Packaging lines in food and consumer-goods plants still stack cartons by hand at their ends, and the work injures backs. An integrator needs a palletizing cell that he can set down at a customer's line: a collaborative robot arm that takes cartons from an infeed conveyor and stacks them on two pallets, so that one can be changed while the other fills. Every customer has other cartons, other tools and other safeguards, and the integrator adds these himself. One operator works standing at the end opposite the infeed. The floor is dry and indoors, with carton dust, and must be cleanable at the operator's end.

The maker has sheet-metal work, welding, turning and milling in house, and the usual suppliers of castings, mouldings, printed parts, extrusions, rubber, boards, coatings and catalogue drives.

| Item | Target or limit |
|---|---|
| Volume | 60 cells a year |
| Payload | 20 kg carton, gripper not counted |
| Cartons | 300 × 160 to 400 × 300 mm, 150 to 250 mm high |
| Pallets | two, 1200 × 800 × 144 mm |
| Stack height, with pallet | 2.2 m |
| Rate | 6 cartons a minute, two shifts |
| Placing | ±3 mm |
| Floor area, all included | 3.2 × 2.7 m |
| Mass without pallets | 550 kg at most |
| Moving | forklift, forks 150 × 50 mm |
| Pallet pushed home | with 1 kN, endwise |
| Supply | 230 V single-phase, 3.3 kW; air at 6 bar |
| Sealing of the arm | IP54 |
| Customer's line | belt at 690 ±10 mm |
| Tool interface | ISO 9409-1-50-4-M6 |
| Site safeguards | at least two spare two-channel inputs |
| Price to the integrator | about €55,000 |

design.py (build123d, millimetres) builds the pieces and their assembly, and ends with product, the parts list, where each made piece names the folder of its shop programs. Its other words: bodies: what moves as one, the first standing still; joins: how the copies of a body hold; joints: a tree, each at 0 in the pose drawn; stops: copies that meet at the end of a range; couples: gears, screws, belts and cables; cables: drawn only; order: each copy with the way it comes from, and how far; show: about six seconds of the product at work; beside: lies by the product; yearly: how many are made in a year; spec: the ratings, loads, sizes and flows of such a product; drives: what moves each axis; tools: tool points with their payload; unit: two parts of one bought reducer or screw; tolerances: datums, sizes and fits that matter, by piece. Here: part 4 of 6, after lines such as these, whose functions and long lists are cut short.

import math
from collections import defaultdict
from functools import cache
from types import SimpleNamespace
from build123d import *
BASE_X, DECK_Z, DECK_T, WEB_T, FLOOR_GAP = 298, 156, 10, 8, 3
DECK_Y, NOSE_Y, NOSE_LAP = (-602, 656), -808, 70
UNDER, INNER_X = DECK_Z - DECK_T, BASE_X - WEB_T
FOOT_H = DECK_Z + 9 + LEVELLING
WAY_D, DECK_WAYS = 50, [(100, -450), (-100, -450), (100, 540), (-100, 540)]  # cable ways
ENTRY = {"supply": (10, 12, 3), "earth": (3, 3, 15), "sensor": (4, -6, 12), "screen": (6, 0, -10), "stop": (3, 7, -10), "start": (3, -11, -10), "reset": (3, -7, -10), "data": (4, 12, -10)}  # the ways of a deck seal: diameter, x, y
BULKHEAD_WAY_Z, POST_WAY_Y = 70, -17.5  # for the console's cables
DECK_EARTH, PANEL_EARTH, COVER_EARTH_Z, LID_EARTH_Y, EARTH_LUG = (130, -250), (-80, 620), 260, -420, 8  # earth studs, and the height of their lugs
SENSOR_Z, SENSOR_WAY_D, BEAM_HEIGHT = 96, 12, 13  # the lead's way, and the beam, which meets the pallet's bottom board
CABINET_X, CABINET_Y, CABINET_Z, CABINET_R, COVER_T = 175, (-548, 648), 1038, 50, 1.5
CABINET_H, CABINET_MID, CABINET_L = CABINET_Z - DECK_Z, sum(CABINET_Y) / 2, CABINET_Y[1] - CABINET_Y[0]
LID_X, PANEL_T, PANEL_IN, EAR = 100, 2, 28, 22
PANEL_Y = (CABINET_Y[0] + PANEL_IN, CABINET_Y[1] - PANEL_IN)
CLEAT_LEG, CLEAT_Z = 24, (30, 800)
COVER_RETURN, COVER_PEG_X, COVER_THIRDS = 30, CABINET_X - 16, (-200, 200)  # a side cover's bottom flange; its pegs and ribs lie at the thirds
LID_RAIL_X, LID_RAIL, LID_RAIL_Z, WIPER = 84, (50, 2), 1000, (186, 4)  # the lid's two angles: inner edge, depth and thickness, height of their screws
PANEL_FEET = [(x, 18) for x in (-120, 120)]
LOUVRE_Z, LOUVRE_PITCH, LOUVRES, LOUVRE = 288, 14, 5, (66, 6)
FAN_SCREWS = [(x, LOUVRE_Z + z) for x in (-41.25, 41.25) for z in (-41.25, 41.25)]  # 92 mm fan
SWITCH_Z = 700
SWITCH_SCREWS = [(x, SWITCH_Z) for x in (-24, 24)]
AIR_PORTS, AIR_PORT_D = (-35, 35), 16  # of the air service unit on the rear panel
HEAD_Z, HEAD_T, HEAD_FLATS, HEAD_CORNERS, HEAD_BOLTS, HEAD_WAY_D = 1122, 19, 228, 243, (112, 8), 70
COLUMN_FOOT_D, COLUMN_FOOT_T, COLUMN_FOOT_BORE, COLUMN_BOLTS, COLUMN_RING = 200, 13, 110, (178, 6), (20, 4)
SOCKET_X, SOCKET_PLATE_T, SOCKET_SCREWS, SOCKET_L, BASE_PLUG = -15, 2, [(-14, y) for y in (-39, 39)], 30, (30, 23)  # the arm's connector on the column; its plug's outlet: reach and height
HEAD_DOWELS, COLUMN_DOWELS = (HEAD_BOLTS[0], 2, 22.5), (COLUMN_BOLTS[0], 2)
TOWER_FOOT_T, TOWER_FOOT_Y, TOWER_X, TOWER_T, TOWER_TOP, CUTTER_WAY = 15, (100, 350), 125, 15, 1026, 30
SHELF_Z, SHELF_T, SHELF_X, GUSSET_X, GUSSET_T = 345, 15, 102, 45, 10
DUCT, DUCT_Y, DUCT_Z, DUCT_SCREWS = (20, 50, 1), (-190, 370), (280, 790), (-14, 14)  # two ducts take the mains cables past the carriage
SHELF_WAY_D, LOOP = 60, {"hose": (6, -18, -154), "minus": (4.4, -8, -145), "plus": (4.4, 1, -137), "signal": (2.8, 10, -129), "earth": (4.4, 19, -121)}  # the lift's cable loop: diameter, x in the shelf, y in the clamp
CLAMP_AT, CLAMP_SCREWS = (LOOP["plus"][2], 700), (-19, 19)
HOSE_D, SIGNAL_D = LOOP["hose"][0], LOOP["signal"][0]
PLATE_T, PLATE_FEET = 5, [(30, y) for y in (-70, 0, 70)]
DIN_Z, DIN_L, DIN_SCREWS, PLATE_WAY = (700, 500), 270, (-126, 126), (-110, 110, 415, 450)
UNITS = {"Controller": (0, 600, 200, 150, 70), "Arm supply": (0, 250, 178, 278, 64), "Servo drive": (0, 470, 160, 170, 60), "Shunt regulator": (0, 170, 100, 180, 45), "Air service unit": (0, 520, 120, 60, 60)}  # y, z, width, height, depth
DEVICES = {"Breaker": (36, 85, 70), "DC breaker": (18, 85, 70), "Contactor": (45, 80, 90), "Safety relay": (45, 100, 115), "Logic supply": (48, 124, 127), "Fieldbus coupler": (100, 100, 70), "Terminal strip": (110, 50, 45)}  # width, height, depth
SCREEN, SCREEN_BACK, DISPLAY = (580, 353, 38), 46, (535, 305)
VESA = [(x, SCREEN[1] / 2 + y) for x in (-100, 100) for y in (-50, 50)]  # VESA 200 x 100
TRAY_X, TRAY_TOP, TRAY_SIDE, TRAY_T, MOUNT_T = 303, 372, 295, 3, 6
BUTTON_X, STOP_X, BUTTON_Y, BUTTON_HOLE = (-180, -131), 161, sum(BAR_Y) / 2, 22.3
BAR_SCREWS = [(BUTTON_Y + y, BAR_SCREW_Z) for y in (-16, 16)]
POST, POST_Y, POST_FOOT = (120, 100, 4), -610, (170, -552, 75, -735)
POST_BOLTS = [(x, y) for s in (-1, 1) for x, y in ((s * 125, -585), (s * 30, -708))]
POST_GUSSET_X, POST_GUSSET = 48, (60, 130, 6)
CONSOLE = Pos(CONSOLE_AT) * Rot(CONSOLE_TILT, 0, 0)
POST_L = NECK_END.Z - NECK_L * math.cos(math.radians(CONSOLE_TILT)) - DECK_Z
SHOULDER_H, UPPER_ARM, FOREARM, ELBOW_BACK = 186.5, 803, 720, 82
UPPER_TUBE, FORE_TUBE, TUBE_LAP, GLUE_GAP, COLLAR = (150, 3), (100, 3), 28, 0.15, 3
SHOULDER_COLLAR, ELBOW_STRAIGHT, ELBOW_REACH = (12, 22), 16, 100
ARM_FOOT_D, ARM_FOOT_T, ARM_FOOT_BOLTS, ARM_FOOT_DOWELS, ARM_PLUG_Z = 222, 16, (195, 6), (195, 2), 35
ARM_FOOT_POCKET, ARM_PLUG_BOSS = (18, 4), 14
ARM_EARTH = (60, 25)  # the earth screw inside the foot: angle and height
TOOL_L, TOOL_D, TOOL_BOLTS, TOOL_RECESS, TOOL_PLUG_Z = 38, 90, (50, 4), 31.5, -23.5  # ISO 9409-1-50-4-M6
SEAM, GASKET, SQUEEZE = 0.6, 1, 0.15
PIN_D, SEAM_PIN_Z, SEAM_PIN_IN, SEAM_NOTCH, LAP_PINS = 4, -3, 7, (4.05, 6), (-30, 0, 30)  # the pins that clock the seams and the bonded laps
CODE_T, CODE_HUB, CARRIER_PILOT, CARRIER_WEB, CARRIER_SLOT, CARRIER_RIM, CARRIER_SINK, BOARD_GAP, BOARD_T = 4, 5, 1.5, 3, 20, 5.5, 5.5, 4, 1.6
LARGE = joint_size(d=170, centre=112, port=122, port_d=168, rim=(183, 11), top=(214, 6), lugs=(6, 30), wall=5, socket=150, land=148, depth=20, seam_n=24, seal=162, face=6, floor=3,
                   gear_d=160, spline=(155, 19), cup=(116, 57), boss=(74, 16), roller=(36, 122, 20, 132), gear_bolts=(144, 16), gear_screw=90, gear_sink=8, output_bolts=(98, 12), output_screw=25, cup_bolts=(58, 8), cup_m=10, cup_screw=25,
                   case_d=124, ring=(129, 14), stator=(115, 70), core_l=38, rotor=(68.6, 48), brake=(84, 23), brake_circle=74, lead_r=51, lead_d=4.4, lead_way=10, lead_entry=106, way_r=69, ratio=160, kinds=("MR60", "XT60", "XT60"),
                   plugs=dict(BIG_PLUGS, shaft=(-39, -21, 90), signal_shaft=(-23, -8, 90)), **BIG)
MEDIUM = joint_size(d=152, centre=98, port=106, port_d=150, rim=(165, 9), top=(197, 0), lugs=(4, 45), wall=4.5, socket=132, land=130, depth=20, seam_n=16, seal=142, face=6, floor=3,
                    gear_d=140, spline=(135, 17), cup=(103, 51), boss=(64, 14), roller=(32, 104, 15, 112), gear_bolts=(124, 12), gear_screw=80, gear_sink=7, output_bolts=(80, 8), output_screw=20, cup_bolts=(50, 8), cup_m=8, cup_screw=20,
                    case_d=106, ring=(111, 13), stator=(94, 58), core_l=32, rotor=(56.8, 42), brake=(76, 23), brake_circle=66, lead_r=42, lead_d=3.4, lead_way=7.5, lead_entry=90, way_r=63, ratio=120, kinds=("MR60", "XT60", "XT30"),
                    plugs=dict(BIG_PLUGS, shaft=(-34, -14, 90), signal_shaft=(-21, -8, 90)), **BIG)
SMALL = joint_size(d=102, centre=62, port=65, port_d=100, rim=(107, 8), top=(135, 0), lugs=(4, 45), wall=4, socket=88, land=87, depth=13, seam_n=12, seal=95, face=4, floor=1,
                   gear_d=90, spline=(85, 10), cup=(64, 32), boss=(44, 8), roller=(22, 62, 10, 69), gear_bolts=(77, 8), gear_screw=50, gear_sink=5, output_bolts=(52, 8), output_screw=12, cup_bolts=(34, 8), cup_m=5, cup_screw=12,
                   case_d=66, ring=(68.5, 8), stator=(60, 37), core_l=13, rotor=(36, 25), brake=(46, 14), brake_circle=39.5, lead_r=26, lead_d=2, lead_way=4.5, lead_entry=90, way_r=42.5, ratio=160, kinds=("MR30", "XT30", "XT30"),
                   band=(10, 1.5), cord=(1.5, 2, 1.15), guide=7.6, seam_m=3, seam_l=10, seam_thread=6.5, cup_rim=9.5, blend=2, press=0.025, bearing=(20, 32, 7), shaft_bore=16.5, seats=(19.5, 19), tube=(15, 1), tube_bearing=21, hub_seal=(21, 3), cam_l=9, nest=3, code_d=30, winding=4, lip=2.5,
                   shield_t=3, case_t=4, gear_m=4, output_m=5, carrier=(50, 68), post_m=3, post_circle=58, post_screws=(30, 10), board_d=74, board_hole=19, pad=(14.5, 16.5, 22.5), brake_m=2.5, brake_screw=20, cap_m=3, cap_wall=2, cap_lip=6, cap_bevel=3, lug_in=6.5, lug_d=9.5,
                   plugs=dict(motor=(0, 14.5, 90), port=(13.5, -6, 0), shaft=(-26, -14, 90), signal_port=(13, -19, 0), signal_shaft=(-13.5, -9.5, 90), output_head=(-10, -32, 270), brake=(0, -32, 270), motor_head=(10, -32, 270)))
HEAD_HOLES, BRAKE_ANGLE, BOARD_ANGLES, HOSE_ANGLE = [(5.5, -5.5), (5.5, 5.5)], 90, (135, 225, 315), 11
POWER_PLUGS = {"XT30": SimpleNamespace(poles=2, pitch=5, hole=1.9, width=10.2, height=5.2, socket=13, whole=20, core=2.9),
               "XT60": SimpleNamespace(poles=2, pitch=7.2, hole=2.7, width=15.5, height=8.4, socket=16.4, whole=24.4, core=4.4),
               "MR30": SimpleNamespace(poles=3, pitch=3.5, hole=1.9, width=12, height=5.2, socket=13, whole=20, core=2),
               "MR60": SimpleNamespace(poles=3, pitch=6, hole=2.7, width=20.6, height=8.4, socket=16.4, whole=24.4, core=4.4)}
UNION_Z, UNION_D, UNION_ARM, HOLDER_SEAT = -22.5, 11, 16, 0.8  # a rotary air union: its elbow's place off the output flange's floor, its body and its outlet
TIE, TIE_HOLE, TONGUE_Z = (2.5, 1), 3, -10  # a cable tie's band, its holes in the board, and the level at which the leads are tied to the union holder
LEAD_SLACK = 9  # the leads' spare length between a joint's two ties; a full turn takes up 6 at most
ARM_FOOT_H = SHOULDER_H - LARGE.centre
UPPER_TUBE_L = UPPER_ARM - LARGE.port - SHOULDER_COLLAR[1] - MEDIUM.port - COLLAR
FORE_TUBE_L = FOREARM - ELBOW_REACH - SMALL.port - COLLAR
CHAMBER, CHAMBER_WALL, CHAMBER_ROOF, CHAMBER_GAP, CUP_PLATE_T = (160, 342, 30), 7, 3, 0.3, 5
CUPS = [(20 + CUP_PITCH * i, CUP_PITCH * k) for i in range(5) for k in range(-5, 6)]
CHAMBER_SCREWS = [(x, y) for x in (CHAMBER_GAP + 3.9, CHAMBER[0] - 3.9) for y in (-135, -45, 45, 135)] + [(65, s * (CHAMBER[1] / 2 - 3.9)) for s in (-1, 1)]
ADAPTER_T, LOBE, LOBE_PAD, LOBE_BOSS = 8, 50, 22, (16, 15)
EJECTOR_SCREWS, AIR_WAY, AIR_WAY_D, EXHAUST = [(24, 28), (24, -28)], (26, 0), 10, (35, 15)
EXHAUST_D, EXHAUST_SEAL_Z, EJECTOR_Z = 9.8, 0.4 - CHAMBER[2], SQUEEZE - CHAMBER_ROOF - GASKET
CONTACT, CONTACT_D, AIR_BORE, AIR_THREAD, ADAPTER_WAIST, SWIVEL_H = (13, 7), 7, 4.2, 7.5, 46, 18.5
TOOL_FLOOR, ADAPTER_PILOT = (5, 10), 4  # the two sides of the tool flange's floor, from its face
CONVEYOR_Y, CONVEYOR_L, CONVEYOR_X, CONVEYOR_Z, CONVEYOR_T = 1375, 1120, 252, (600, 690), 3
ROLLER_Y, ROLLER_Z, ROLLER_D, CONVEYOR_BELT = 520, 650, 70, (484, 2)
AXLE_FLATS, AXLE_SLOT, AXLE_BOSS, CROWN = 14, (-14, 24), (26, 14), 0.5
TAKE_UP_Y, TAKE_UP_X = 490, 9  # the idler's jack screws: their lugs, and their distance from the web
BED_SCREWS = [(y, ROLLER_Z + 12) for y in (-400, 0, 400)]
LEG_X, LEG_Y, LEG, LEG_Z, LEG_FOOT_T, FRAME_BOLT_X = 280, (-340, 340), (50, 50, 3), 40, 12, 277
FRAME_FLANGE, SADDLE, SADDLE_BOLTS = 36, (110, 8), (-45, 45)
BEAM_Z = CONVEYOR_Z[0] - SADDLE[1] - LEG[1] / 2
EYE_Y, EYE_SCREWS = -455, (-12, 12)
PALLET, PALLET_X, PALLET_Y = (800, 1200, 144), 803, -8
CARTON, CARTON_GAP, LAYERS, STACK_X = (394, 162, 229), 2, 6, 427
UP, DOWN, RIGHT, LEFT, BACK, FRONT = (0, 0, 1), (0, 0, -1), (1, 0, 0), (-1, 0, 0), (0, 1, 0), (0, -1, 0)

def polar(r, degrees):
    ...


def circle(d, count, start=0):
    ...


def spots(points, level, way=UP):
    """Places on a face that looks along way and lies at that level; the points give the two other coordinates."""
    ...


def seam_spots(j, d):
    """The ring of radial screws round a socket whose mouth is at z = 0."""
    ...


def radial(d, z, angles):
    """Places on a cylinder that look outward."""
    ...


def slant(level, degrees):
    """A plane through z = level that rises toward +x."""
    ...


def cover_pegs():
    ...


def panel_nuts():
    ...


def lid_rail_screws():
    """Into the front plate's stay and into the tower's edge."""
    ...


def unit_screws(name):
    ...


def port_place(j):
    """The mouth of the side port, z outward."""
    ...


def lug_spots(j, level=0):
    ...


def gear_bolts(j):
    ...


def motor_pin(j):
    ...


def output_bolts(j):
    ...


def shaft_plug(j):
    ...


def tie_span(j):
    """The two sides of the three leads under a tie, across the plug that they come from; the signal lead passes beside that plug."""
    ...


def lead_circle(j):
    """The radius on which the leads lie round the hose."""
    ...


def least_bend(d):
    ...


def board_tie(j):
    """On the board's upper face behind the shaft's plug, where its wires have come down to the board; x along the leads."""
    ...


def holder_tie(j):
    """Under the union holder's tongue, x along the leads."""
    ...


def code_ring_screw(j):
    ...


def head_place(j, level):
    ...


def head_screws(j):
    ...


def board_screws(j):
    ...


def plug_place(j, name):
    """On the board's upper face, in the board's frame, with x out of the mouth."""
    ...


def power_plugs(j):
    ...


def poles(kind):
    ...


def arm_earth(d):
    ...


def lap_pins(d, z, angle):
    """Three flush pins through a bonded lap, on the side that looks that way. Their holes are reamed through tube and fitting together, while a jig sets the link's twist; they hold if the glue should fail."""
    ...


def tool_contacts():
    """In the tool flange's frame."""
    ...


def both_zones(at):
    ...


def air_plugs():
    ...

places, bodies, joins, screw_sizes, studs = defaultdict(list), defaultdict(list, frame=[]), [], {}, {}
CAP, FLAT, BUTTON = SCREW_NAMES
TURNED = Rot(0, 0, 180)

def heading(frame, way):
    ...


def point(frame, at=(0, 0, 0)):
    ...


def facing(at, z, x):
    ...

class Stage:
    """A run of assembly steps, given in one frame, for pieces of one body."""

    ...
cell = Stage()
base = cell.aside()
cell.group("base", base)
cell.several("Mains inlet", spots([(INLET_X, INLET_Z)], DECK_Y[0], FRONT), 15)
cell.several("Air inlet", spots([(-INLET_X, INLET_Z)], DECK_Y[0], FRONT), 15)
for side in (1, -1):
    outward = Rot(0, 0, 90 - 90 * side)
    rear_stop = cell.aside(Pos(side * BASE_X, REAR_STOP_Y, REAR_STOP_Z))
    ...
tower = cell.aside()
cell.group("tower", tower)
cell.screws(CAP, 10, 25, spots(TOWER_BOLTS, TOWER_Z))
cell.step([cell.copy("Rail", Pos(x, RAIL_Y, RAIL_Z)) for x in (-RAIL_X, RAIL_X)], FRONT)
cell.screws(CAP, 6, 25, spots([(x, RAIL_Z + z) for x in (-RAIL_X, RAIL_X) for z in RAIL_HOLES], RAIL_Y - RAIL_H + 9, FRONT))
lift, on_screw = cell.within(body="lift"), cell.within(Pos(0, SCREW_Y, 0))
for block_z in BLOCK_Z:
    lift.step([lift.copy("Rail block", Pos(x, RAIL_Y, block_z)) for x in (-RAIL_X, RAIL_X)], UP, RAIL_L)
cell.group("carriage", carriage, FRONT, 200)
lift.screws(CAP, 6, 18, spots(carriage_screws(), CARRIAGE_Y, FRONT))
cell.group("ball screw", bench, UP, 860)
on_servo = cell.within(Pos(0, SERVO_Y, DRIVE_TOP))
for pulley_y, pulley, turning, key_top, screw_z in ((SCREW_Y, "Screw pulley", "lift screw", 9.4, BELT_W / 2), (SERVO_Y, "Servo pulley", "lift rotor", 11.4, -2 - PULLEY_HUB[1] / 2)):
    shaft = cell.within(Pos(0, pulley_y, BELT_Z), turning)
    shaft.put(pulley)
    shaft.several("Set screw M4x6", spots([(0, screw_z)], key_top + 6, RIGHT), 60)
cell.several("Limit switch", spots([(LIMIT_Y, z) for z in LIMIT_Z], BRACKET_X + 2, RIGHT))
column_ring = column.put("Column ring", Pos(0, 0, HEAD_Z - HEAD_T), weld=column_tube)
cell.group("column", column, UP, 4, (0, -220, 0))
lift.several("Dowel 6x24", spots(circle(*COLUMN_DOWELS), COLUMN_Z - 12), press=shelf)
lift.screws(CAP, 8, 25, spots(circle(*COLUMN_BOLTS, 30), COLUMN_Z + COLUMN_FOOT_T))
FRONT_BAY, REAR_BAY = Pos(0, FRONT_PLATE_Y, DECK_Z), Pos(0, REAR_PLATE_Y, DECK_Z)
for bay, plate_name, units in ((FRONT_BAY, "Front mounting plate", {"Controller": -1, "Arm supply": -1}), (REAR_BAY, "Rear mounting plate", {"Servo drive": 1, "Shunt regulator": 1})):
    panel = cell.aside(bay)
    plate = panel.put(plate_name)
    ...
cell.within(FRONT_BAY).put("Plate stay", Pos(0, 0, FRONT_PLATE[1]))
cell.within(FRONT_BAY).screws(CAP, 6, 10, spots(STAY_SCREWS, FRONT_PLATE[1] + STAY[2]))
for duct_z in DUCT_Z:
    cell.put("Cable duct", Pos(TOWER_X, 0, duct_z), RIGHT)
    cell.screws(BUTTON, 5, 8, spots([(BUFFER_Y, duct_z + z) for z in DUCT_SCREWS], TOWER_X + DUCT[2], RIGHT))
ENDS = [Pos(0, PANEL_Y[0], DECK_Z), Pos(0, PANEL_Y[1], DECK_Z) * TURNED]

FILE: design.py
for end, panel_name, vent in zip(ENDS, ("Front panel", "Rear panel"), ("Filter fan", "Outlet filter")):
    panel = cell.aside(end)
    sheet = panel.put(panel_name)
    panel.earth_stud(panel_name, facing((PANEL_EARTH[0], PANEL_T, PANEL_EARTH[1]), BACK, RIGHT), BACK, sheet)
    panel.several("Clinch nut M5", spots(panel_nuts(), PANEL_T, BACK), press=sheet)
    panel.several(vent, spots([(0, LOUVRE_Z)], PANEL_T, BACK))
    panel.screws(BUTTON, 4, 10, spots(FAN_SCREWS, 0, FRONT))
    if panel_name == "Rear panel":
        switch = panel.put("Main switch", Pos(0, PANEL_T, SWITCH_Z) * Rot(90, 0, 0), BACK)
        panel.screws(BUTTON, 4, 10, spots(SWITCH_SCREWS, 0, FRONT))
        panel.put("Switch handle", Pos(0, 0, SWITCH_Z) * Rot(90, 0, 0), FRONT, press=switch)
        panel.several("Clinch nut M5", spots(unit_screws("Air service unit"), PANEL_T, BACK), press=sheet)
        panel.put("Air service unit", Pos(0, 0, UNITS["Air service unit"][1]) * Rot(0, 0, -90), FRONT)
        panel.screws(BUTTON, 5, 10, spots(unit_screws("Air service unit"), -3, FRONT))
    cell.within(end).group(panel_name, panel, FRONT, 120)
    cell.within(end).screws(CAP, 6, 12, spots(PANEL_FEET, PANEL_T))
top = cell.aside(Pos(0, 0, CABINET_Z))
lid = top.put("Lid")
for lid_rail in ("Right lid rail", "Left lid rail"):
    top.put(lid_rail, Pos(0, 0, -COVER_T), DOWN, weld=lid)
top.earth_stud("lid", facing((0, LID_EARTH_Y, -COVER_T), DOWN, RIGHT), DOWN, lid)
top.put("Wiper", Pos(0, 0, -COVER_T), DOWN, glue=lid)
cell.group("lid", top, UP, 130)
cell.screws(CAP, 6, 12, [p for s in (-1, 1) for p in spots(lid_rail_screws(), s * (TOWER_X + LID_RAIL[1]), (s, 0, 0))])
cell.screws(CAP, 6, 10, spots(cover_pegs(), DECK_Z))
for side in (1, -1):
    cover = cell.aside(Pos(0, CABINET_MID, DECK_Z) * Rot(0, 0, 90 - 90 * side))
    sheet = cover.put("Side cover", Pos(CABINET_X, 0, 0))
    for cleat_y in (PANEL_IN - CABINET_L / 2, CABINET_L / 2 - PANEL_IN, *COVER_THIRDS):
        cover.put("Cleat", Pos(CABINET_X - COVER_T, cleat_y, sum(CLEAT_Z) / 2) * Rot(180 * (cleat_y > 0), 0, 0), LEFT, weld=sheet)
    cover.earth_stud(f"cover {side}", facing((CABINET_X - COVER_T, 0, COVER_EARTH_Z), LEFT, BACK), LEFT, sheet)
    cell.group(f"side cover {side}", cover, UP, FOOT_H - DECK_Z + 3, (130 * side, 0, 0))
for end in ENDS:
    cell.within(end).screws(BUTTON, 5, 10, spots(panel_nuts(), -COVER_T, FRONT))

# ---- Console
stand = cell.aside()
post_foot = stand.put("Post foot", Pos(0, POST_Y, DECK_Z))
post = stand.put("Post", Pos(0, POST_Y, DECK_Z), weld=post_foot)
for side in (-1, 1):
    stand.put("Post gusset", Pos(side * POST_GUSSET_X, POST_Y - POST[1] / 2, DECK_Z), FRONT, weld=[post_foot, post])
MOUNT = CONSOLE * Pos(0, SCREEN[1] / 2, -SCREEN_BACK - TRAY_T)
neck = stand.put("Post neck", MOUNT * Pos(0, 0, -MOUNT_T) * Rot(0, 180, 0), weld=post)
stand.within(MOUNT).put("Screen mount", weld=neck)
cell.group("stand", stand, UP, 30)
cell.screws(FLAT, 8, 20, spots(POST_BOLTS, DECK_Z))
console = cell.aside(CONSOLE)
tray = console.put("Tray")
console.several("Clinch nut M5", [p for s in (-1, 1) for p in spots(BAR_SCREWS, s * (TRAY_X - 2 * TRAY_T), (-s, 0, 0))], press=tray)
console.put("Grommet", Pos(0, SCREEN[1] / 2, -SCREEN_BACK), press=tray)
bar = console.aside()
bar.put("Button bar")
bar.several("Push button", spots([(x, BUTTON_Y) for x in BUTTON_X], 0), 45)
bar.several("Emergency stop", spots([(STOP_X, BUTTON_Y)], 0), 45)
bar.several("Button nut", spots([(x, BUTTON_Y) for x in (*BUTTON_X, STOP_X)], -TRAY_T, DOWN), 45)
console.group("button bar", bar)
console.screws(BUTTON, 5, 10, [p for s in (-1, 1) for p in spots(BAR_SCREWS, s * TRAY_X, (s, 0, 0))])
console.put("Screen")
cell.within(CONSOLE).group("console", console)
for side in (-1, 1):
    cell.within(CONSOLE).screws(CAP, 4, 16, spots([p for p in VESA if p[0] * side > 0], -SCREEN_BACK - TRAY_T - MOUNT_T, DOWN), (300 * side, 0, 0))

# ---- Arm. Each joint: its size, its frame, the link of its housing and the link of its output.
SHOULDER_Z = HEAD_Z + SHOULDER_H
ELBOW_Z, UPPER_X = SHOULDER_Z + UPPER_ARM, LARGE.port + LARGE.centre
FORE_X, WRIST = UPPER_X - MEDIUM.centre - ELBOW_BACK, SMALL.centre + SMALL.port
TOOL_X, TOOL_Y = FORE_X + WRIST, -FOREARM - WRIST
AXES = {
    "J1": (LARGE, Pos(0, 0, SHOULDER_Z - LARGE.centre), "shoulder", "lift"),
    "J2": (LARGE, facing((LARGE.port, 0, SHOULDER_Z), RIGHT, UP), "upper arm", "shoulder"),
    "J3": (MEDIUM, facing((UPPER_X - MEDIUM.centre, 0, ELBOW_Z), RIGHT, DOWN), "upper arm", "forearm"),
    "J4": (SMALL, facing((FORE_X + SMALL.centre, -FOREARM, ELBOW_Z), LEFT, BACK), "forearm", "wrist 1"),
    "J5": (SMALL, facing((TOOL_X, -FOREARM - SMALL.centre, ELBOW_Z), BACK, LEFT), "wrist 1", "wrist 2"),
    "J6": (SMALL, facing((TOOL_X, TOOL_Y, ELBOW_Z - SMALL.centre), UP, BACK), "wrist 2", "tool"),
}
SIZE_NAME, FAMILY = {LARGE: "Shoulder", MEDIUM: "Elbow", SMALL: "Wrist"}, {LARGE: "Large", MEDIUM: "Large", SMALL: "Small"}
drive_parts, reducer_parts, housings = {}, {}, {}


def build_joint(axis):
    """Motor, reducer and output bearing are built up as one cartridge, and the housing goes over it; encoders and board follow from behind."""
    j, frame, link, output = AXES[axis]
    own, shared, turning = SIZE_NAME[j], FAMILY[j], f"{axis} rotor"
    joint = cell.aside(frame, link)
    case = joint.put(f"{own} motor case")
    joint.put("Dowel 4x10", Pos(*motor_pin(j), j.case_z), press=case)
    joint.put(f"{shared} wave spring", Pos(0, 0, j.wall_z + j.bearing[2]), DOWN, 80)
    _, rear_ring = joint.step([joint.copy(f"{shared} bearing outer ring", Pos(0, 0, j.wall_z)), joint.copy(f"{shared} bearing inner ring", Pos(0, 0, j.wall_z), turning)], DOWN, 80)
    stator = joint.put(f"{own} stator", way=DOWN, glue=case)
    spindle = joint.aside(body=turning)
    shaft = spindle.put(f"{own} rotor shaft", press=rear_ring)
    rotor = spindle.put(f"{own} rotor", travel=100, glue=shaft)
    joint.group(f"{axis} spindle", spindle, DOWN, 110)
    front_ring, _ = joint.step([joint.copy(f"{shared} bearing outer ring", Pos(0, 0, j.bearing_z)), joint.copy(f"{shared} bearing inner ring", Pos(0, 0, j.bearing_z), turning, press=shaft)], DOWN, 40)
    joint.put(f"{own} front shield", way=DOWN, travel=40, glue=front_ring)
    joint.step([joint.copy(f"{own} brake"), joint.copy(f"{own} brake disc", body=turning, press=shaft)], UP, 40)
    joint.screws(CAP, j.brake_m, j.brake_screw, spots(circle(j.brake_circle, 3, BRAKE_ANGLE), j.brake_z + j.brake[1]))
    cam = joint.put(f"{own} wave generator", way=DOWN, travel=80, body=turning, press=shaft)
    joint.put(f"{shared} hub seal", Pos(0, 0, j.cam_z[0] - 0.5), DOWN, body=turning, press=cam)
    _, flexspline = joint.step([joint.copy(f"{own} circular spline"), joint.copy(f"{own} flexspline", body=output)], DOWN, 80)
    joint.put(f"{own} gear case", way=DOWN, travel=80)
    joint.step([joint.copy(f"{own} output bearing outer ring"), joint.copy(f"{own} output bearing inner ring", body=output)], DOWN, 30)
    housings[axis] = joint.put(f"{own} housing", travel=190)
    joint.screws(CAP, j.gear_m, j.gear_screw, spots(gear_bolts(j), j.face + 1 + j.gear_sink, DOWN))
    joint.within(body=output).screws(CAP, j.cup_m, j.cup_screw, spots(circle(*j.cup_bolts), j.face + j.cup_m + 0.5, DOWN))
    hub = cell.aside(output_frame(axis), output)
    flange = hub.put(f"{own} output flange")
    tube = hub.put(f"{own} output tube", press=flange)
    joint.group(f"{axis} output", hub, DOWN, 210)
    front = Stage(output, output_frame(axis), joint.steps)
    front.screws(CAP, j.output_m, j.output_screw, spots(output_bolts(j), -j.floor, DOWN))
    joint.put(f"{own} lip seal", way=DOWN, travel=35, press=housings[axis])
    dress_spigot(front, j, flange)
    union = cell.aside(UNIONS[axis], output)
    holder = union.put(f"{'Elbow' if j is MEDIUM else shared} union holder", glue=flange)
    if axis != "J6":
        union.put("Air union", Pos(0, 0, UNION_Z), DOWN, glue=holder)
    joint.group(f"{axis} union", union, DOWN, 40)
    joint.put(f"{shared} motor code ring", Pos(0, 0, j.code_z), body=turning, glue=shaft)
    reader = joint.aside()
    carrier = reader.put(f"{shared} encoder carrier", Pos(0, 0, j.carrier_z))
    reader.put("Motor read head", head_place(j, j.code_z), DOWN)
    reader.put("Output read head", head_place(j, j.reader_z))
    reader.screws(CAP, 2.5, 12, spots(head_screws(j), j.reader_z + CODE_T))
    joint.group(f"{axis} encoder", reader, UP, 80)
    joint.screws(CAP, j.post_m, j.post_screws[0], spots(circle(j.post_circle, 2), j.back_z - CARRIER_SINK))
    joint.step([joint.copy(f"{shared} tube bearing outer ring", Pos(0, 0, j.web_z), glue=carrier), joint.copy(f"{shared} tube bearing inner ring", Pos(0, 0, j.web_z), output, press=tube)], UP, 30)
    code = joint.within(Pos(0, 0, j.reader_z), output)
    code.put(f"{shared} output code ring")
    code.several("Set screw M3x5", code_ring_screw(j), 8)
    joint.put(f"{shared} heat pad", Pos(0, 0, j.back_z), glue=carrier)
    joint.several(f"Spacer M{j.post_m}", spots(board_screws(j), j.back_z))
    drive = joint.aside(Pos(0, 0, j.board_z))
    board = drive.put(f"{own} drive board")
    for name, kind in power_plugs(j).items():
        drive.put(f"Plug pair {kind}", plug_place(j, name), solder=board)
    joint.group(f"{axis} drive", drive)
    joint.screws(BUTTON, j.post_m, j.post_screws[1], spots(board_screws(j), j.board_z + BOARD_T))
    tie = "Large cable tie" if j is LARGE else "Small cable tie"
    joint.put(tie, Pos(0, 0, j.board_z) * board_tie(j), "tied", tie=board)
    Stage(output, UNIONS[axis], joint.steps).put(tie, holder_tie(j), "tied", tie=holder)
    drive_parts[axis], reducer_parts[axis] = [stator, rotor], [cam, flexspline]
    return joint


def dress_spigot(stage, j, piece):
    stage.put(f"{SIZE_NAME[j]} O-ring", Pos(0, 0, 2 - j.depth + j.cord[1] / 2), "opened")
    stage.several("Dowel 4x10", radial(j.socket - 2 * SEAM_PIN_IN, SEAM_PIN_Z, [0]), 12, press=piece)


def pin_lap(stage, size, z, angle, pieces):
    stage.several("Dowel 4x8", lap_pins(size[0] - 16.1, z, angle), 12, press=pieces)


def close_seam(stage, j, frame, link, seat):
    """Radial screws through a socket into its spigot, and the band that hides them."""
    seam = stage.within(frame, link)
    seam.screws(FLAT, j.seam_m, j.seam_l, seam_spots(j, j.band_seat))
    seam.put(f"{SIZE_NAME[j]} band", way="opened", press=seat)  # stretched on


def port_of(axis):
    return AXES[axis][1] * port_place(AXES[axis][0])


def output_frame(axis):
    """The frame of the socket that takes a joint's output, so that the flange's pin meets its notch."""
    return port_of("J6") if axis == "J5" else AXES[axis][1]


# The floor of each output flange, with x along the leads and the air union's outlet. In J6 the holder steadies the tool flange's swivel instead.
UNIONS = {axis: output_frame(axis) * Pos(0, 0, -AXES[axis][0].floor) * Rot(0, 0, -90 * (axis == "J3")) for axis in AXES}

# The arm is built and shipped whole, from its foot to its tool flange. Each hose is pushed home and each lead plugged before the seam or cap over it is closed.
arm = cell.aside()
arm.group("J1", build_joint("J1"))
foot = cell.aside(AXES["J1"][1], "lift")
arm_foot = foot.put("Arm foot")
EARTH_SEAT = facing(arm_earth(2 * math.sqrt((LARGE.ledge / 2) ** 2 - 5**2))[0].position, (*polar(-1, ARM_EARTH[0]), 0), DOWN)
foot.several("Earth lug", [EARTH_SEAT])
foot.screws(BUTTON, 5, 10, [EARTH_SEAT * Pos(0, 0, 2)])
foot.several("Arm connector", spots([(0, ARM_PLUG_Z - ARM_FOOT_H)], -LARGE.port_d / 2, FRONT))
arm.group("foot", foot, DOWN)
close_seam(arm, LARGE, AXES["J1"][1], "lift", arm_foot)
arm.group("J2", build_joint("J2"), RIGHT)
close_seam(arm, LARGE, port_of("J1"), "shoulder", housings["J1"])
upper_arm = cell.aside(body="upper arm")
upper_tube = upper_arm.put("Upper arm tube", port_of("J2") * Pos(0, 0, SHOULDER_COLLAR[1]))
for end_axis, fitting, way, collar, angle in (("J2", "Shoulder fitting", DOWN, SHOULDER_COLLAR[1], 90), ("J3", "Elbow fitting", UP, COLLAR, 270)):
    fitted = upper_arm.put(fitting, port_of(end_axis), way, glue=upper_tube)
    pin_lap(upper_arm.within(port_of(end_axis)), UPPER_TUBE, collar + TUBE_LAP / 2, angle, [upper_tube, fitted])
    dress_spigot(upper_arm.within(port_of(end_axis)), AXES[end_axis][0], fitted)
arm.group("upper arm", upper_arm, UP)
close_seam(arm, LARGE, port_of("J2"), "upper arm", housings["J2"])
arm.group("J3", build_joint("J3"), UP)
close_seam(arm, MEDIUM, port_of("J3"), "upper arm", housings["J3"])
forearm = cell.aside(body="forearm")
fore_tube = forearm.put("Forearm tube", port_of("J4") * Pos(0, 0, COLLAR))
elbow = forearm.put("Elbow", AXES["J3"][1], BACK, glue=fore_tube)
fitted = forearm.put("Wrist fitting", port_of("J4"), FRONT, glue=fore_tube)
for lap_z, inner in ((TUBE_LAP / 2, fitted), (FORE_TUBE_L - TUBE_LAP / 2, elbow)):
    pin_lap(forearm.within(port_of("J4")), FORE_TUBE, COLLAR + lap_z, 270, [fore_tube, inner])
dress_spigot(forearm.within(port_of("J4")), SMALL, fitted)
arm.group("forearm", forearm, LEFT)
close_seam(arm, MEDIUM, AXES["J3"][1], "forearm", elbow)
for wrist_axis, way in (("J4", FRONT), ("J5", RIGHT), ("J6", FRONT)):
    arm.group(wrist_axis, build_joint(wrist_axis), way)
    close_seam(arm, SMALL, port_of(wrist_axis), AXES[wrist_axis][2], housings[wrist_axis])
tool = cell.aside(AXES["J6"][1], "tool")
tool_flange = tool.put("Tool flange")
tool.put("Air swivel", Pos(0, 0, TOOL_FLOOR[1] - TOOL_L))
tool.several("Tool contact", spots(tool_contacts(), -TOOL_L), 50, press=tool_flange)
tool.several("Tool connector", spots([(0, TOOL_PLUG_Z)], -TOOL_D / 2, LEFT))
arm.group("tool flange", tool, DOWN)
close_seam(arm, SMALL, tool.frame, "tool", tool_flange)
for capped, (size, joint_frame, housing_link, _) in AXES.items():
    rear = arm.within(joint_frame, housing_link)
    rear.put(f"{SIZE_NAME[size]} cap gasket", Location(slant(*size.rim)))
    rear.put(f"{SIZE_NAME[size]} cap")
    rear.screws(CAP, size.cap_m, 4 * size.cap_m, lug_spots(size, GASKET - SQUEEZE + size.cap_lip), (-150, 0, 60) if capped == "J5" else None)
lift.several("Dowel 6x24", spots(circle(*HEAD_DOWELS), HEAD_Z - HEAD_T - 12), press=column_ring)
lift.put("Column head", Pos(0, 0, HEAD_Z))
lift.screws(CAP, 8, 35, spots(circle(*HEAD_BOLTS), HEAD_Z))
lift.several("Dowel 6x24", spots(circle(*ARM_FOOT_DOWELS, 30), HEAD_Z - 12), press="Column head-1")
SOCKET = Pos(SOCKET_X, 0, HEAD_Z + SOCKET_PLATE_T)
outlet = lift.aside()
outlet.put("Socket plate", Pos(0, 0, HEAD_Z))
outlet.put("Base socket", SOCKET)
outlet.several("Button nut", spots([(SOCKET_X, 0)], HEAD_Z, DOWN))
cell.group("socket", outlet)
lift.screws(CAP, 4, 8, spots(SOCKET_SCREWS, HEAD_Z + SOCKET_PLATE_T))
# Plug and hose are joined while the arm hangs a hand's width over the column; the leads' spare length then lies in a coil in the foot, and that of the hose in the column.
lift.put("Base plug", SOCKET)
cell.group("arm", arm, UP)
for side, three in ((1, circle(*ARM_FOOT_BOLTS)[:3]), (-1, circle(*ARM_FOOT_BOLTS)[3:])):
    lift.screws(BUTTON, 10, 30, spots(three, HEAD_Z + ARM_FOOT_T - ARM_FOOT_POCKET[1]), (0, 200 * side, 0))

# ---- Gripper
GRIPPER = Pos(TOOL_X, TOOL_Y, ELBOW_Z - SMALL.centre - TOOL_L)
CUP_Z = SQUEEZE - CHAMBER[2] - GASKET - CUP_PLATE_T
gripper = cell.within(GRIPPER, "tool")
gripper.put("Dowel 6x12", Pos(0, TOOL_BOLTS[0] / 2, -5), DOWN, press=tool_flange)
manifold = gripper.aside()
adapter = manifold.put("Adapter")
manifold.several("Set screw M5x6", air_plugs(), 8)  # set in thread sealant, they plug the air way
manifold.put("Port seal", Pos(0, 0, TOOL_FLOOR[0]))
manifold.step([manifold.copy("Contact socket", Pos(*at, -ADAPTER_T), press=adapter) for at in both_zones(CONTACT)], DOWN)
gripper.group("adapter", manifold, DOWN)
gripper.screws(FLAT, 6, 16, spots(circle(*TOOL_BOLTS, 45), -ADAPTER_T, DOWN))
for half_turn in (0, 180):
    zone = gripper.aside(Pos(0, 0, -ADAPTER_T) * Rot(0, 0, half_turn))
    zone.put("Chamber")
    zone.put("Ejector gasket", Pos(0, 0, -CHAMBER_ROOF), DOWN)
    zone.put("Ejector", way=DOWN)
    zone.screws(FLAT, 3, 10, spots(EJECTOR_SCREWS, 0))
    zone.put("Port seal", Pos(*AIR_WAY, 0))
    zone.put("Exhaust seal", Pos(*EXHAUST, EXHAUST_SEAL_Z), DOWN)
    zone.put("Chamber gasket", Pos(0, 0, -CHAMBER[2]), DOWN)
    zone.put("Cup plate", Pos(0, 0, CUP_Z), DOWN)
    zone.screws(BUTTON, 3, 12, spots(CHAMBER_SCREWS, CUP_Z, DOWN))
    zone.step([zone.copy("Suction cup", at) for at in spots(CUPS, CUP_Z)], DOWN)
    gripper.group(f"chamber {half_turn}", zone, DOWN)
for side in (-1, 1):
    gripper.screws(FLAT, 6, 16, spots([(side * LOBE, b * LOBE) for b in (-1, 1)], 0), (200 * side, 0, 0))
TOOL_DROP = SMALL.centre + TOOL_L + ADAPTER_T - CUP_Z + 33

# ---- Conveyor
CONVEYOR = Pos(0, CONVEYOR_Y, 0)
conveyor = cell.aside(CONVEYOR)
for leg_y in LEG_Y:
    trestle = conveyor.aside(Pos(0, leg_y, 0))
    beam = trestle.put("Cross beam", Pos(0, 0, BEAM_Z))
    for side in (-1, 1):
        trestle.put("Saddle", Rot(0, 0, 90 - 90 * side) * Pos(FRAME_BOLT_X, 0, CONVEYOR_Z[0]), weld=beam)
        leg = trestle.put("Leg", Pos(side * LEG_X, 0, LEG_Z), DOWN, weld=beam)
        trestle.put("Leg foot", Pos(side * LEG_X, 0, LEG_Z), DOWN, weld=leg)
    for side in (-1, 1):
        trestle.put("Beam plug", facing((side * (LEG_X + LEG[0] / 2), 0, BEAM_Z), (side, 0, 0), BACK), (side, 0, 0), press=beam)
        trestle.put("Thin nut M12", Pos(side * LEG_X, 0, LEG_Z - LEG_FOOT_T - 6), DOWN)
        trestle.put("Conveyor foot", Pos(side * LEG_X, 0, 0), DOWN, 70)
    conveyor.group(f"trestle {leg_y}", trestle, DOWN)
rollers, web = {}, CONVEYOR_X + CONVEYOR_T
for side in (1, -1):
    channel = conveyor.aside()
    sheet = channel.put("Conveyor frame", Rot(0, 0, 90 - 90 * side) * Pos(CONVEYOR_X, 0, 0))
    channel.put("Take-up lug", Pos(side * web, TAKE_UP_Y, ROLLER_Z) * Rot(0, 0, 90 - 90 * side), (side, 0, 0), weld=sheet)
    conveyor.group(f"channel {side}", channel, (side, 0, 0))
    conveyor.screws(CAP, 6, 10, spots([(side * FRAME_BOLT_X, y + b) for y in LEG_Y for b in SADDLE_BOLTS], CONVEYOR_Z[0] + CONVEYOR_T))
    for roller, roller_y in (("Drum motor", -ROLLER_Y), ("Idler roller", ROLLER_Y)) * (side > 0):
        across = facing((0, roller_y, ROLLER_Z), RIGHT, DOWN)
        rollers[roller] = conveyor.step([conveyor.copy(f"{roller} axle", across), conveyor.copy(f"{roller} shell", across, roller.lower())], LEFT, 20)
for side in (1, -1):
    ends = spots([(s * ROLLER_Y, ROLLER_Z) for s in ((-1, 1) if side > 0 else (1,))], side * web, (side, 0, 0))
    conveyor.several("Axle boss", ends)
    conveyor.screws(BUTTON, 10, 35, [p * Pos(0, 0, AXLE_BOSS[1]) for p in ends])
    jack = [(side * (web + TAKE_UP_X), ROLLER_Z)]  # it pushes the idler out until the belt is tight and runs straight
    conveyor.several("Thin nut M8", spots(jack, TAKE_UP_Y - WEB_T / 2, FRONT))
    conveyor.screws(CAP, 8, 40, spots(jack, ROLLER_Y - AXLE_BOSS[0] / 2 - 40, FRONT))
conveyor.several("Washer M12", spots([(-ROLLER_Y, ROLLER_Z)], -web, LEFT))
conveyor.several("Thin nut M12", spots([(-ROLLER_Y, ROLLER_Z)], -web - 2.5, LEFT))
bed = conveyor.aside()
bed_sheet = bed.put("Slider bed", Pos(0, 0, ROLLER_Z + ROLLER_D / 2 - 0.3))
bed.several("Clinch nut M5", [p for s in (-1, 1) for p in spots(BED_SCREWS, s * (CONVEYOR_X - 2), (-s, 0, 0))], press=bed_sheet)
conveyor.group("bed", bed)
conveyor.screws(BUTTON, 5, 10, [p for s in (-1, 1) for p in spots(BED_SCREWS, s * (CONVEYOR_X + CONVEYOR_T), (s, 0, 0))])
conveyor.put("Conveyor belt", facing((-CONVEYOR_BELT[0] / 2, -ROLLER_Y, ROLLER_Z), RIGHT, DOWN), "wound")
EYE = Pos(-CONVEYOR_X - CONVEYOR_T, EYE_Y, ROLLER_Z + 12) * TURNED
conveyor.put("Carton sensor", EYE, LEFT)
conveyor.within(EYE).screws(CAP, 3, 6, spots([(y, 0) for y in EYE_SCREWS], 3, RIGHT))
cell.group("conveyor", conveyor, UP, 100)


# ---- Pallets and cartons: each layer has six cartons lengthwise and seven across, and changes sides
def layer(inner_lengthwise):
    """The cartons of one layer as (x, y, turned), x from the stack's inner face outward."""
    length, width = CARTON[0] + CARTON_GAP, CARTON[1] + CARTON_GAP
    along = [((k + 0.5) * width + (0 if inner_lengthwise else length), i * length, True) for k in (0, 1) for i in (-1, 0, 1)]
    across = [(length / 2 + (2 * width if inner_lengthwise else 0), (1 if inner_lengthwise else -1) * ((i + 0.5) * width - 1.5 * length), False) for i in range(7)]
    return along + across


def stack(side, layers):
    below = [(cell.put("Pallet", Pos(side * PALLET_X, PALLET_Y, 0), (side, 0, 0), 100), None)]
    for k, cartons in enumerate(layers):
        row = []
        for x, y, turned in cartons:
            half = (CARTON[1] / 2, CARTON[0] / 2) if turned else (CARTON[0] / 2, CARTON[1] / 2)
            under = [name for name, at in below if not at or abs(at[0] - x) < at[2] + half[0] - 20 and abs(at[1] - y) < at[3] + half[1] - 20]
            row.append((cell.copy("Carton", Pos(side * (STACK_X + x), y, PALLET[2] + k * CARTON[2]) * Rot(0, 0, 90 * turned), rests=under), (x, y, *half)))
        cell.step([name for name, _ in row], UP, 30)
        below = row


stack(-1, [layer(k % 2 == 1) for k in range(LAYERS)])
stack(1, [layer(True)[:6]])


# ================================================================ Cables and hoses
def via(body, frame, *points):
    return [[body, point(frame, at), heading(frame, way)] for at, way in points]


def cable(d, colour, *runs):
    return {"d": d, "finish": f"{colour} plastic", "through": [p for run in runs for p in run]}


def backward(run):
    return [[body, at, [-v for v in way]] for body, at, way in reversed(run)]


def arch(a, b, rise, way=UP):
    """Out of a along way, across, and back into b."""
    level = max(a[2], b[2]) + rise if way == UP else min(a[2], b[2]) - rise
    return [(a, way), (((a[0] + b[0]) / 2, (a[1] + b[1]) / 2, level), tuple(Vector(b[0] - a[0], b[1] - a[1], 0).normalized())), (b, DOWN if way == UP else UP)]


AIR_Z, HOSE_BEND = DECK_Z + UNITS["Air service unit"][1], 3 * HOSE_D
CONTROLLER_Z = [UNITS["Controller"][1] + s * UNITS["Controller"][3] / 2 for s in (-1, 1)]
ARM_SUPPLY_TOP = UNITS["Arm supply"][1] + UNITS["Arm supply"][3] / 2
# The arm's three leads: their order round the hose in the hollow shafts, and their lanes beside it in the links
LEADS, LEAD_COLOURS = {"plus": (0, 9), "minus": (-1, -9), "signal": (1, 20)}, {"plus": "red", "minus": "black", "signal": "violet", "earth": "green"}
OUTPUT_TURN = {"J3": -90, "J5": 90}


def lead_d(j, name, plug):
    return SIGNAL_D if name == "signal" else POWER_PLUGS[power_plugs(j)[plug]].core


def plug_back(j, plug, pole):
    """Where a wire leaves the back of a power plug, in the joint's frame."""
    kind = power_plugs(j)[plug]
    size = POWER_PLUGS[kind]
    return tuple(point(Pos(0, 0, j.board_z) * plug_place(j, plug), (size.whole, poles(kind)[pole], size.height / 2)))


def under_tie(j, name):
    """A lead's place under a tie, in the tie's frame."""
    lane = tie_span(j)[0] + SIGNAL_D / 2 if name == "signal" else poles(power_plugs(j)["shaft"])[name == "minus"]
    return 0, lane, lead_d(j, name, "shaft") / 2

def down_shaft(axis, name):
    """A lead from its plug under the tie on the board, round a bow of slack, down the hollow shaft, and under the tie on the union holder. It twists only between the two ties."""
    j, frame, link, output = AXES[axis]
    d, core, top, r = lead_d(j, name, "shaft"), shaft_plug(j).core, j.board_z + BOARD_T, lead_circle(j)
    spread = LEADS[name][0] * 2 * math.degrees(math.asin((d + core + 0.2) / 4 / r))
    start = (*j.plugs["signal_shaft"][:2], top + 1.5) if name == "signal" else plug_back(j, "shaft", name == "minus")
    tied, apex = point(Pos(0, 0, j.board_z) * board_tie(j), under_tie(j, name)), top + POWER_PLUGS[power_plugs(j)["motor"]].height + core / 2 + 0.5
    bend, inward = max(least_bend(core), apex - j.tube_z), Vector(*polar(-1, j.lead_entry))
    mouth = Vector(*polar(r, j.lead_entry + spread), apex)
    brink = mouth - inward * bend
    y = max(tied[1] + TIE[0] / 2, r + bend) + LEAD_SLACK / 2
    end = brink + inward * (y - brink.Y) / inward.Y
    half = (end.X - tied[0]) / 2
    bow = [((tied[0], y, tied[2] + 0.2 * (y - tied[1])), (0, *polar(1, 22))), ((tied[0] + half, y + half, apex), RIGHT), (tuple(end), tuple(inward)), (tuple(brink), tuple(inward)), ((mouth.X, mouth.Y, apex - bend), DOWN)]
    turn_to, low = OUTPUT_TURN.get(axis, 0) - j.lead_entry, least_bend(core) + TONGUE_Z
    laid = [(j.lead_entry + spread + turn_to * k / 4, j.code_z + (15 - j.code_z) * k / 4) for k in range(4)]
    twist = math.radians(turn_to) * r / (j.code_z - 15)
    slope = Vector(tied) - Vector(start)
    halfway = (tuple(Vector(start) + slope / 2), tuple(Vector(2 * slope.X, slope.Y, 2 * slope.Z).normalized()))
    run = via(link, frame, (start, BACK), halfway, (tied, BACK), *bow, *[((*polar(r, a), z), tuple(Vector(*polar(twist * (k > 0), a + 90), -1).normalized())) for k, (a, z) in enumerate(laid)])
    return run + via(output, UNIONS[axis], ((*polar(r, spread), 18), DOWN), ((*polar(r, spread), low), DOWN), (point(holder_tie(j), under_tie(j, name)), RIGHT))


def down_port(axis, name, through):
    """A lead from the back of its plug over the board's edge and down beside the motor; with through, on out of the port into a link."""
    j, frame, link, _ = AXES[axis]
    top, bend = j.board_z + BOARD_T, least_bend(lead_d(j, name, "port"))
    if name == "signal":
        x, y, _ = j.plugs["signal_port"]
        edge, z = math.sqrt((j.board_d / 2 + 4) ** 2 - y**2) - bend, top + 5
        start, x = [((x, y, top + 1.5), RIGHT), ((edge, y, z), RIGHT)], edge
    else:
        x, y, z = plug_back(j, "port", name == "minus")
        start = [((x, y, z), RIGHT)]
    out, level = max(x + bend, math.sqrt((j.case_d / 2 + bend / 3) ** 2 - y**2)), j.centre + 10
    onward = [((out, y, j.carrier_z + 3), DOWN)] * (out > x + bend) + [((out, y, level + bend), DOWN), ((out + bend, y, level), RIGHT), ((j.port + 10, y, level), RIGHT)]
    return via(link, frame, *start, ((x + bend, y, z - bend), DOWN), *onward * through)


def over_the_board(axis, through):
    """The hose from the hollow shaft over the board and down beside the motor; it stands still while the output turns."""
    j, frame, link, _ = AXES[axis]
    z, way, level = j.tube_z - 4.5, (*polar(1, HOSE_ANGLE), 0), j.centre + 10
    x, y = polar(j.way_r, HOSE_ANGLE)
    arc = [((0, 0, 0), UP), ((0, 0, z), UP), ((*polar(HOSE_BEND, HOSE_ANGLE), z + HOSE_BEND), way), ((*polar(j.way_r - HOSE_BEND, HOSE_ANGLE), z + HOSE_BEND), way), ((x, y, z), DOWN)]
    return via(link, frame, *arc, *[((x, y, level + HOSE_BEND), DOWN), ((x + HOSE_BEND, y, level), RIGHT), ((j.port + 10, y, level), RIGHT)] * through)


def union_port(axis, outlet):
    """Out of a rotary union: from its outlet, or from its turning port toward the hollow shaft."""
    return via(AXES[axis][3], UNIONS[axis], ((UNION_ARM, 0, UNION_Z), RIGHT) if outlet else ((0, 0, UNION_Z + 14), UP))


def lift_loop(name):
    """Down through the clamp, round a hanging U, and up toward the shelf."""
    _, x, y = LOOP[name]
    leg = [((PLATE_T + 10, y, z), DOWN) for z in (CLAMP_AT[1] + 12, CLAMP_AT[1] - 12, 420)]
    return via("frame", Location(), *leg) + via("lift", Location(), ((PLATE_T + 10, y, 270), DOWN), ((x, y / 2, 200), BACK), ((x, 0, 270), UP))


def through_shelf(name):
    return via("lift", Location(), *[((LOOP[name][1], 0, z), UP) for z in (SHELF_Z - SHELF_T, SHELF_Z + 1)])


# The leads in the base plug and its socket: across the plug's outlet and above its middle; and the radius and height of their coil in the arm's foot
BASE_POLES = {"minus": (-4.7, 3, 50, 48), "plus": (0, 4.6, 56, 48), "signal": (4.5, 3, 61, 48), "earth": (2.8, -4, 60, 18), "service": (-3, -4, 50, 26)}


def up_the_column(name):
    a, b, _, _ = BASE_POLES[name]
    return through_shelf(name) + via("lift", SOCKET, ((a, b, -SOCKET_L - 80), UP), ((a, b, -SOCKET_L), UP))


def foot_coil(name, *angles):
    """Out of the base plug and round the inside of the foot, past those angles."""
    a, b, r, z = BASE_POLES[name]
    start, turned = (point(SOCKET, (x, BASE_PLUG[0] + y, BASE_PLUG[1] + b)) for x, y in ((a, 0), (-18, 18 + a)))
    rise = lambda angle: start[2] + (HEAD_Z + z - start[2]) * min((angle - 125) / 100, 1)
    return via("lift", Location(), (start, BACK), (turned, LEFT), *[((*polar(r, angle), rise(angle)), (*polar(1, angle + 90), 0)) for angle in angles])


def through_upper_arm(lane):
    return via("upper arm", port_of("J2"), ((10 + lane, 0, UPPER_TUBE_L / 2), UP))


def through_forearm(lane):
    return via("forearm", UNIONS["J3"], ((ELBOW_REACH + 10, lane, 8 - ELBOW_BACK), RIGHT)) + via("forearm", port_of("J4"), ((lane, 0, FORE_TUBE_L / 2), DOWN))


def to_base_socket(name):
    """From the terminal strip through the lift's loop."""
    k = list(LOOP).index(name) - 1
    return bay(Location(), (terminal("Terminal strip-1", 1, 6 * k, 22), UP)) + bay(FRONT_BAY, ((55 + 6 * k, 60, 600 - 6 * k), BACK), ((30 + 6 * k, 150, 615 - 6 * k), BACK)) + lift_loop(name)


def arm_leads(name):
    """A lead's runs, each plugged at both ends: cabinet to base socket, base plug to J1, and from each joint's board to the next."""
    side = LEADS[name][1]
    runs = [to_base_socket(name) + up_the_column(name), foot_coil(name, 180, 230, 275, 315) + backward(down_shaft("J1", name)),
            down_port("J1", name, False) + backward(down_shaft("J2", name)), down_port("J2", name, True) + through_upper_arm(side) + backward(down_port("J3", name, True)),
            down_shaft("J3", name) + through_forearm(side) + backward(down_port("J4", name, True)),
            down_shaft("J4", name) + backward(down_port("J5", name, False)), down_shaft("J5", name) + backward(down_port("J6", name, False))]
    return [cable(lead_d(j, name, "shaft"), LEAD_COLOURS[name], run) for j, run in zip([LARGE] * 4 + [SMALL] * 3, runs)]


def arm_hoses():
    """Six lengths, pushed into the rotary unions as each joint goes on: none of them twists."""
    source = bay(Location(), ((AIR_PORTS[0], PANEL_Y[1] - 14, AIR_Z), FRONT), ((-140, 400, 640), FRONT), ((-140, -60, 740), FRONT), ((-60, LOOP["hose"][2], 790), RIGHT))
    spare = [((*polar(50, a), SHELF_Z + 80 + a / 2), tuple(Vector(*polar(50, a + 90), 90 / math.pi).normalized())) for a in range(90, 721, 90)]
    up = lambda axis, through: union_port(axis, False) + over_the_board(axis, through)
    runs = [source + lift_loop("hose") + through_shelf("hose") + via("lift", Location(), *spare, ((22, 0, HEAD_Z - HEAD_T - COLUMN_RING[0]), UP)) + via("lift", UNIONS["J1"], ((UNION_ARM + HOSE_BEND, 0, UNION_Z - HOSE_BEND), UP)) + backward(union_port("J1", True)),
            up("J1", False) + backward(union_port("J2", True)), up("J2", True) + through_upper_arm(0) + backward(up("J3", True)), union_port("J3", True) + through_forearm(0) + backward(up("J4", True)),
            union_port("J4", True) + backward(up("J5", False)), union_port("J5", True) + backward(over_the_board("J6", False)) + via("tool", GRIPPER, ((0, 0, TOOL_FLOOR[1] + SWIVEL_H), DOWN))]
    return [cable(HOSE_D, "blue", run) for run in runs]


def joint_leads(axis):
    """The motor's three phases, the brake's two leads, and supply and signal lead of each read head: out through the carrier's slots, and to plugs on top of the board."""
    j, frame, link, _ = AXES[axis]
    bundle = [(x, j.lead_r + y) for x, y in (polar(0.58 * j.lead_d, angle) for angle in (-30, 90, 210))]
    phases, bend = [], least_bend(j.lead_d)
    for pole, (at, colour) in enumerate(zip(bundle, ("red", "white", "black"))):
        x, y, z = plug_back(j, "motor", pole)
        out = y + j.lead_d + bend
        run = [((*at, j.core_z[1] + j.winding), UP), ((*at, j.brake_z), UP), ((x, out, j.roof_z + 2), UP), ((x, out, z - bend), UP), ((x, out - bend, z), FRONT), ((x, y, z), FRONT)]
        phases.append(cable(j.lead_d, colour, via(link, frame, *run)))
    head, top, pairs = -j.code_d / 2 - 10, j.board_z + BOARD_T + 2, []
    for name, start, level, colour in (("brake", -j.brake[0] / 2, j.brake_z + 5, "blue"), ("output_head", head, j.reader_z + 2, "grey"), ("motor_head", head, j.code_z + 2, "grey")):
        x, y, _ = j.plugs[name]
        run = [((0.5 * x, start, level), FRONT), ((0.7 * x, y - 2, level), FRONT), ((0.85 * x, y - 7, level + 5), UP), ((0.85 * x, y - 7, top - 5), UP), ((x, y - 2, top), BACK), ((x, y, top), BACK)]
        pairs += [cable(1.2, colour, via(link, frame * Pos(side, 0, 0), *run)) for side in (-0.65, 0.65)]
    return phases + pairs


def tool_leads():
    """The signal lead out of J6, and its branches to the two contacts and the tool connector."""
    lead = down_shaft("J6", "signal")
    x, y, z = point(GRIPPER.inverse(), lead[-1][1])
    fork, (a, b), top = ((x, y + 3, z), BACK), CONTACT, TOOL_FLOOR[1] + 2
    branches = [[((x + 8, y + 11, z - 3), RIGHT), ((a + 3, b + 10, top + 8), FRONT), ((a, b, top), DOWN)],
                [((x - 8, y + 10, z - 1), LEFT), ((-a - 8, b + 8, top + 10), FRONT), ((-a, -b, top), DOWN)],
                [((x - 8, y + 11, z - 5), LEFT), ((-27, 0, 18), FRONT), ((-9, -25, TOOL_L + TOOL_PLUG_Z), RIGHT), ((0, -34, TOOL_L + TOOL_PLUG_Z), FRONT)]]
    return [cable(SIGNAL_D, LEAD_COLOURS["signal"], lead, via("tool", GRIPPER, fork)), *[cable(1.6, "black", via("tool", GRIPPER, fork, *branch)) for branch in branches]]


def terminal(copy_name, way, along=0, x=30):
    """A terminal on the top or the underside of a device on the rails."""
    piece, _, k = copy_name.rpartition("-")
    at = places[piece][int(k) - 1].position
    return at.X + x, at.Y + along, at.Z + way * DEVICES[piece][1] / 2


def wire(d, colour, *points):
    return cable(d, colour, via("frame", Location(), *points))


def jumper(d, colour, a, b, x=30):
    """From the top of one device on the upper rail to the top of another."""
    start, end = terminal(a, 1, 8, x), terminal(b, 1, -8, x)
    return wire(d, colour, *arch(start, end, DECK_Z + DIN_Z[0] + 85 - max(start[2], end[2])))


def drop(d, colour, a, b, along, x=20):
    """From the underside of a device on the upper rail to the top of one on the lower."""
    return wire(d, colour, (terminal(a, -1, 0, x), DOWN), (terminal(b, 1, along, x), DOWN))


def bay(frame, *points):
    return via("frame", frame, *points)


def entry(k, name, way=UP):
    """Straight through a way of one of the deck's seals."""
    _, x, y = ENTRY[name]
    return [((DECK_WAYS[k][0] + x, DECK_WAYS[k][1] + y, z), way) for z in sorted((UNDER - 4, DECK_Z + 3), reverse=way == DOWN)]


def to_console(name, colour, *ends, source=None):
    """From the terminal strip, or another source, through the deck, the bulkhead and the post to the console."""
    d, x, _ = ENTRY[name]
    source = source or bay(Location(), (terminal("Terminal strip-1", -1, 3 * x - 15, 20), DOWN))
    return cable(d, colour, source, bay(Location(), *entry(0, name, DOWN), ((x + 30, -520, BULKHEAD_WAY_Z), (-0.5, -0.87, 0)), ((x, DECK_Y[0] + 2, BULKHEAD_WAY_Z), FRONT), ((x, POST_Y + POST_WAY_Y, UNDER - 10), UP), ((x, POST_Y, DECK_Z + POST_L - 70), UP)),
                 bay(MOUNT, ((x, 0, -50), UP), *ends))


def lug(stud):
    """The lug on an earth stud."""
    return tuple(point(studs[stud], (0, 12, EARTH_LUG + 1)))


def duct(level, lane, way=BACK):
    """Through the lower or the upper duct, so far above its middle."""
    return [((TOWER_X + DUCT[0] / 2 + 1, y, DUCT_Z[level] + lane), way) for y in sorted(DUCT_Y, reverse=way == FRONT)]


def to_button(name, x):
    y, lane_x = BUTTON_Y - SCREEN[1] / 2, ENTRY[name][1]
    return to_console(name, "yellow" if x == STOP_X else "grey", ((lane_x, 2, -6), (0, -0.4, 0.9)), ((lane_x, -20, 7.5), FRONT), ((x, y + 45, 7.5), FRONT), ((x, y + 9.5, 16), FRONT))


def to_pallet_sensor(side, y, k):
    way = (side < 0) + 2 * (y > 0)
    way_x, way_y = DECK_WAYS[way]
    along = [((way_x * 1.3, way_y - 60, DECK_Z + 30), FRONT), ((side * 141, 380, DECK_Z + 12), FRONT), ((side * 141, -120, DECK_Z + 12), FRONT)] if y > 0 else []
    across = [((-90, -330, DECK_Z + 380), UP), ((0, -330 + 8 * k, DECK_Z + 432), RIGHT)] if side < 0 else [((70, -300, DECK_Z + 300), UP)]
    return wire(4, "grey", ((side * (BASE_X + 14), y, SENSOR_Z), (-side, 0, 0)), ((side * (INNER_X - 20), y, SENSOR_Z), (-side, 0, 0)), *entry(way, "sensor"), *along, *across, (terminal("Fieldbus coupler-1", -1, 12 * k - 25, 45), UP))
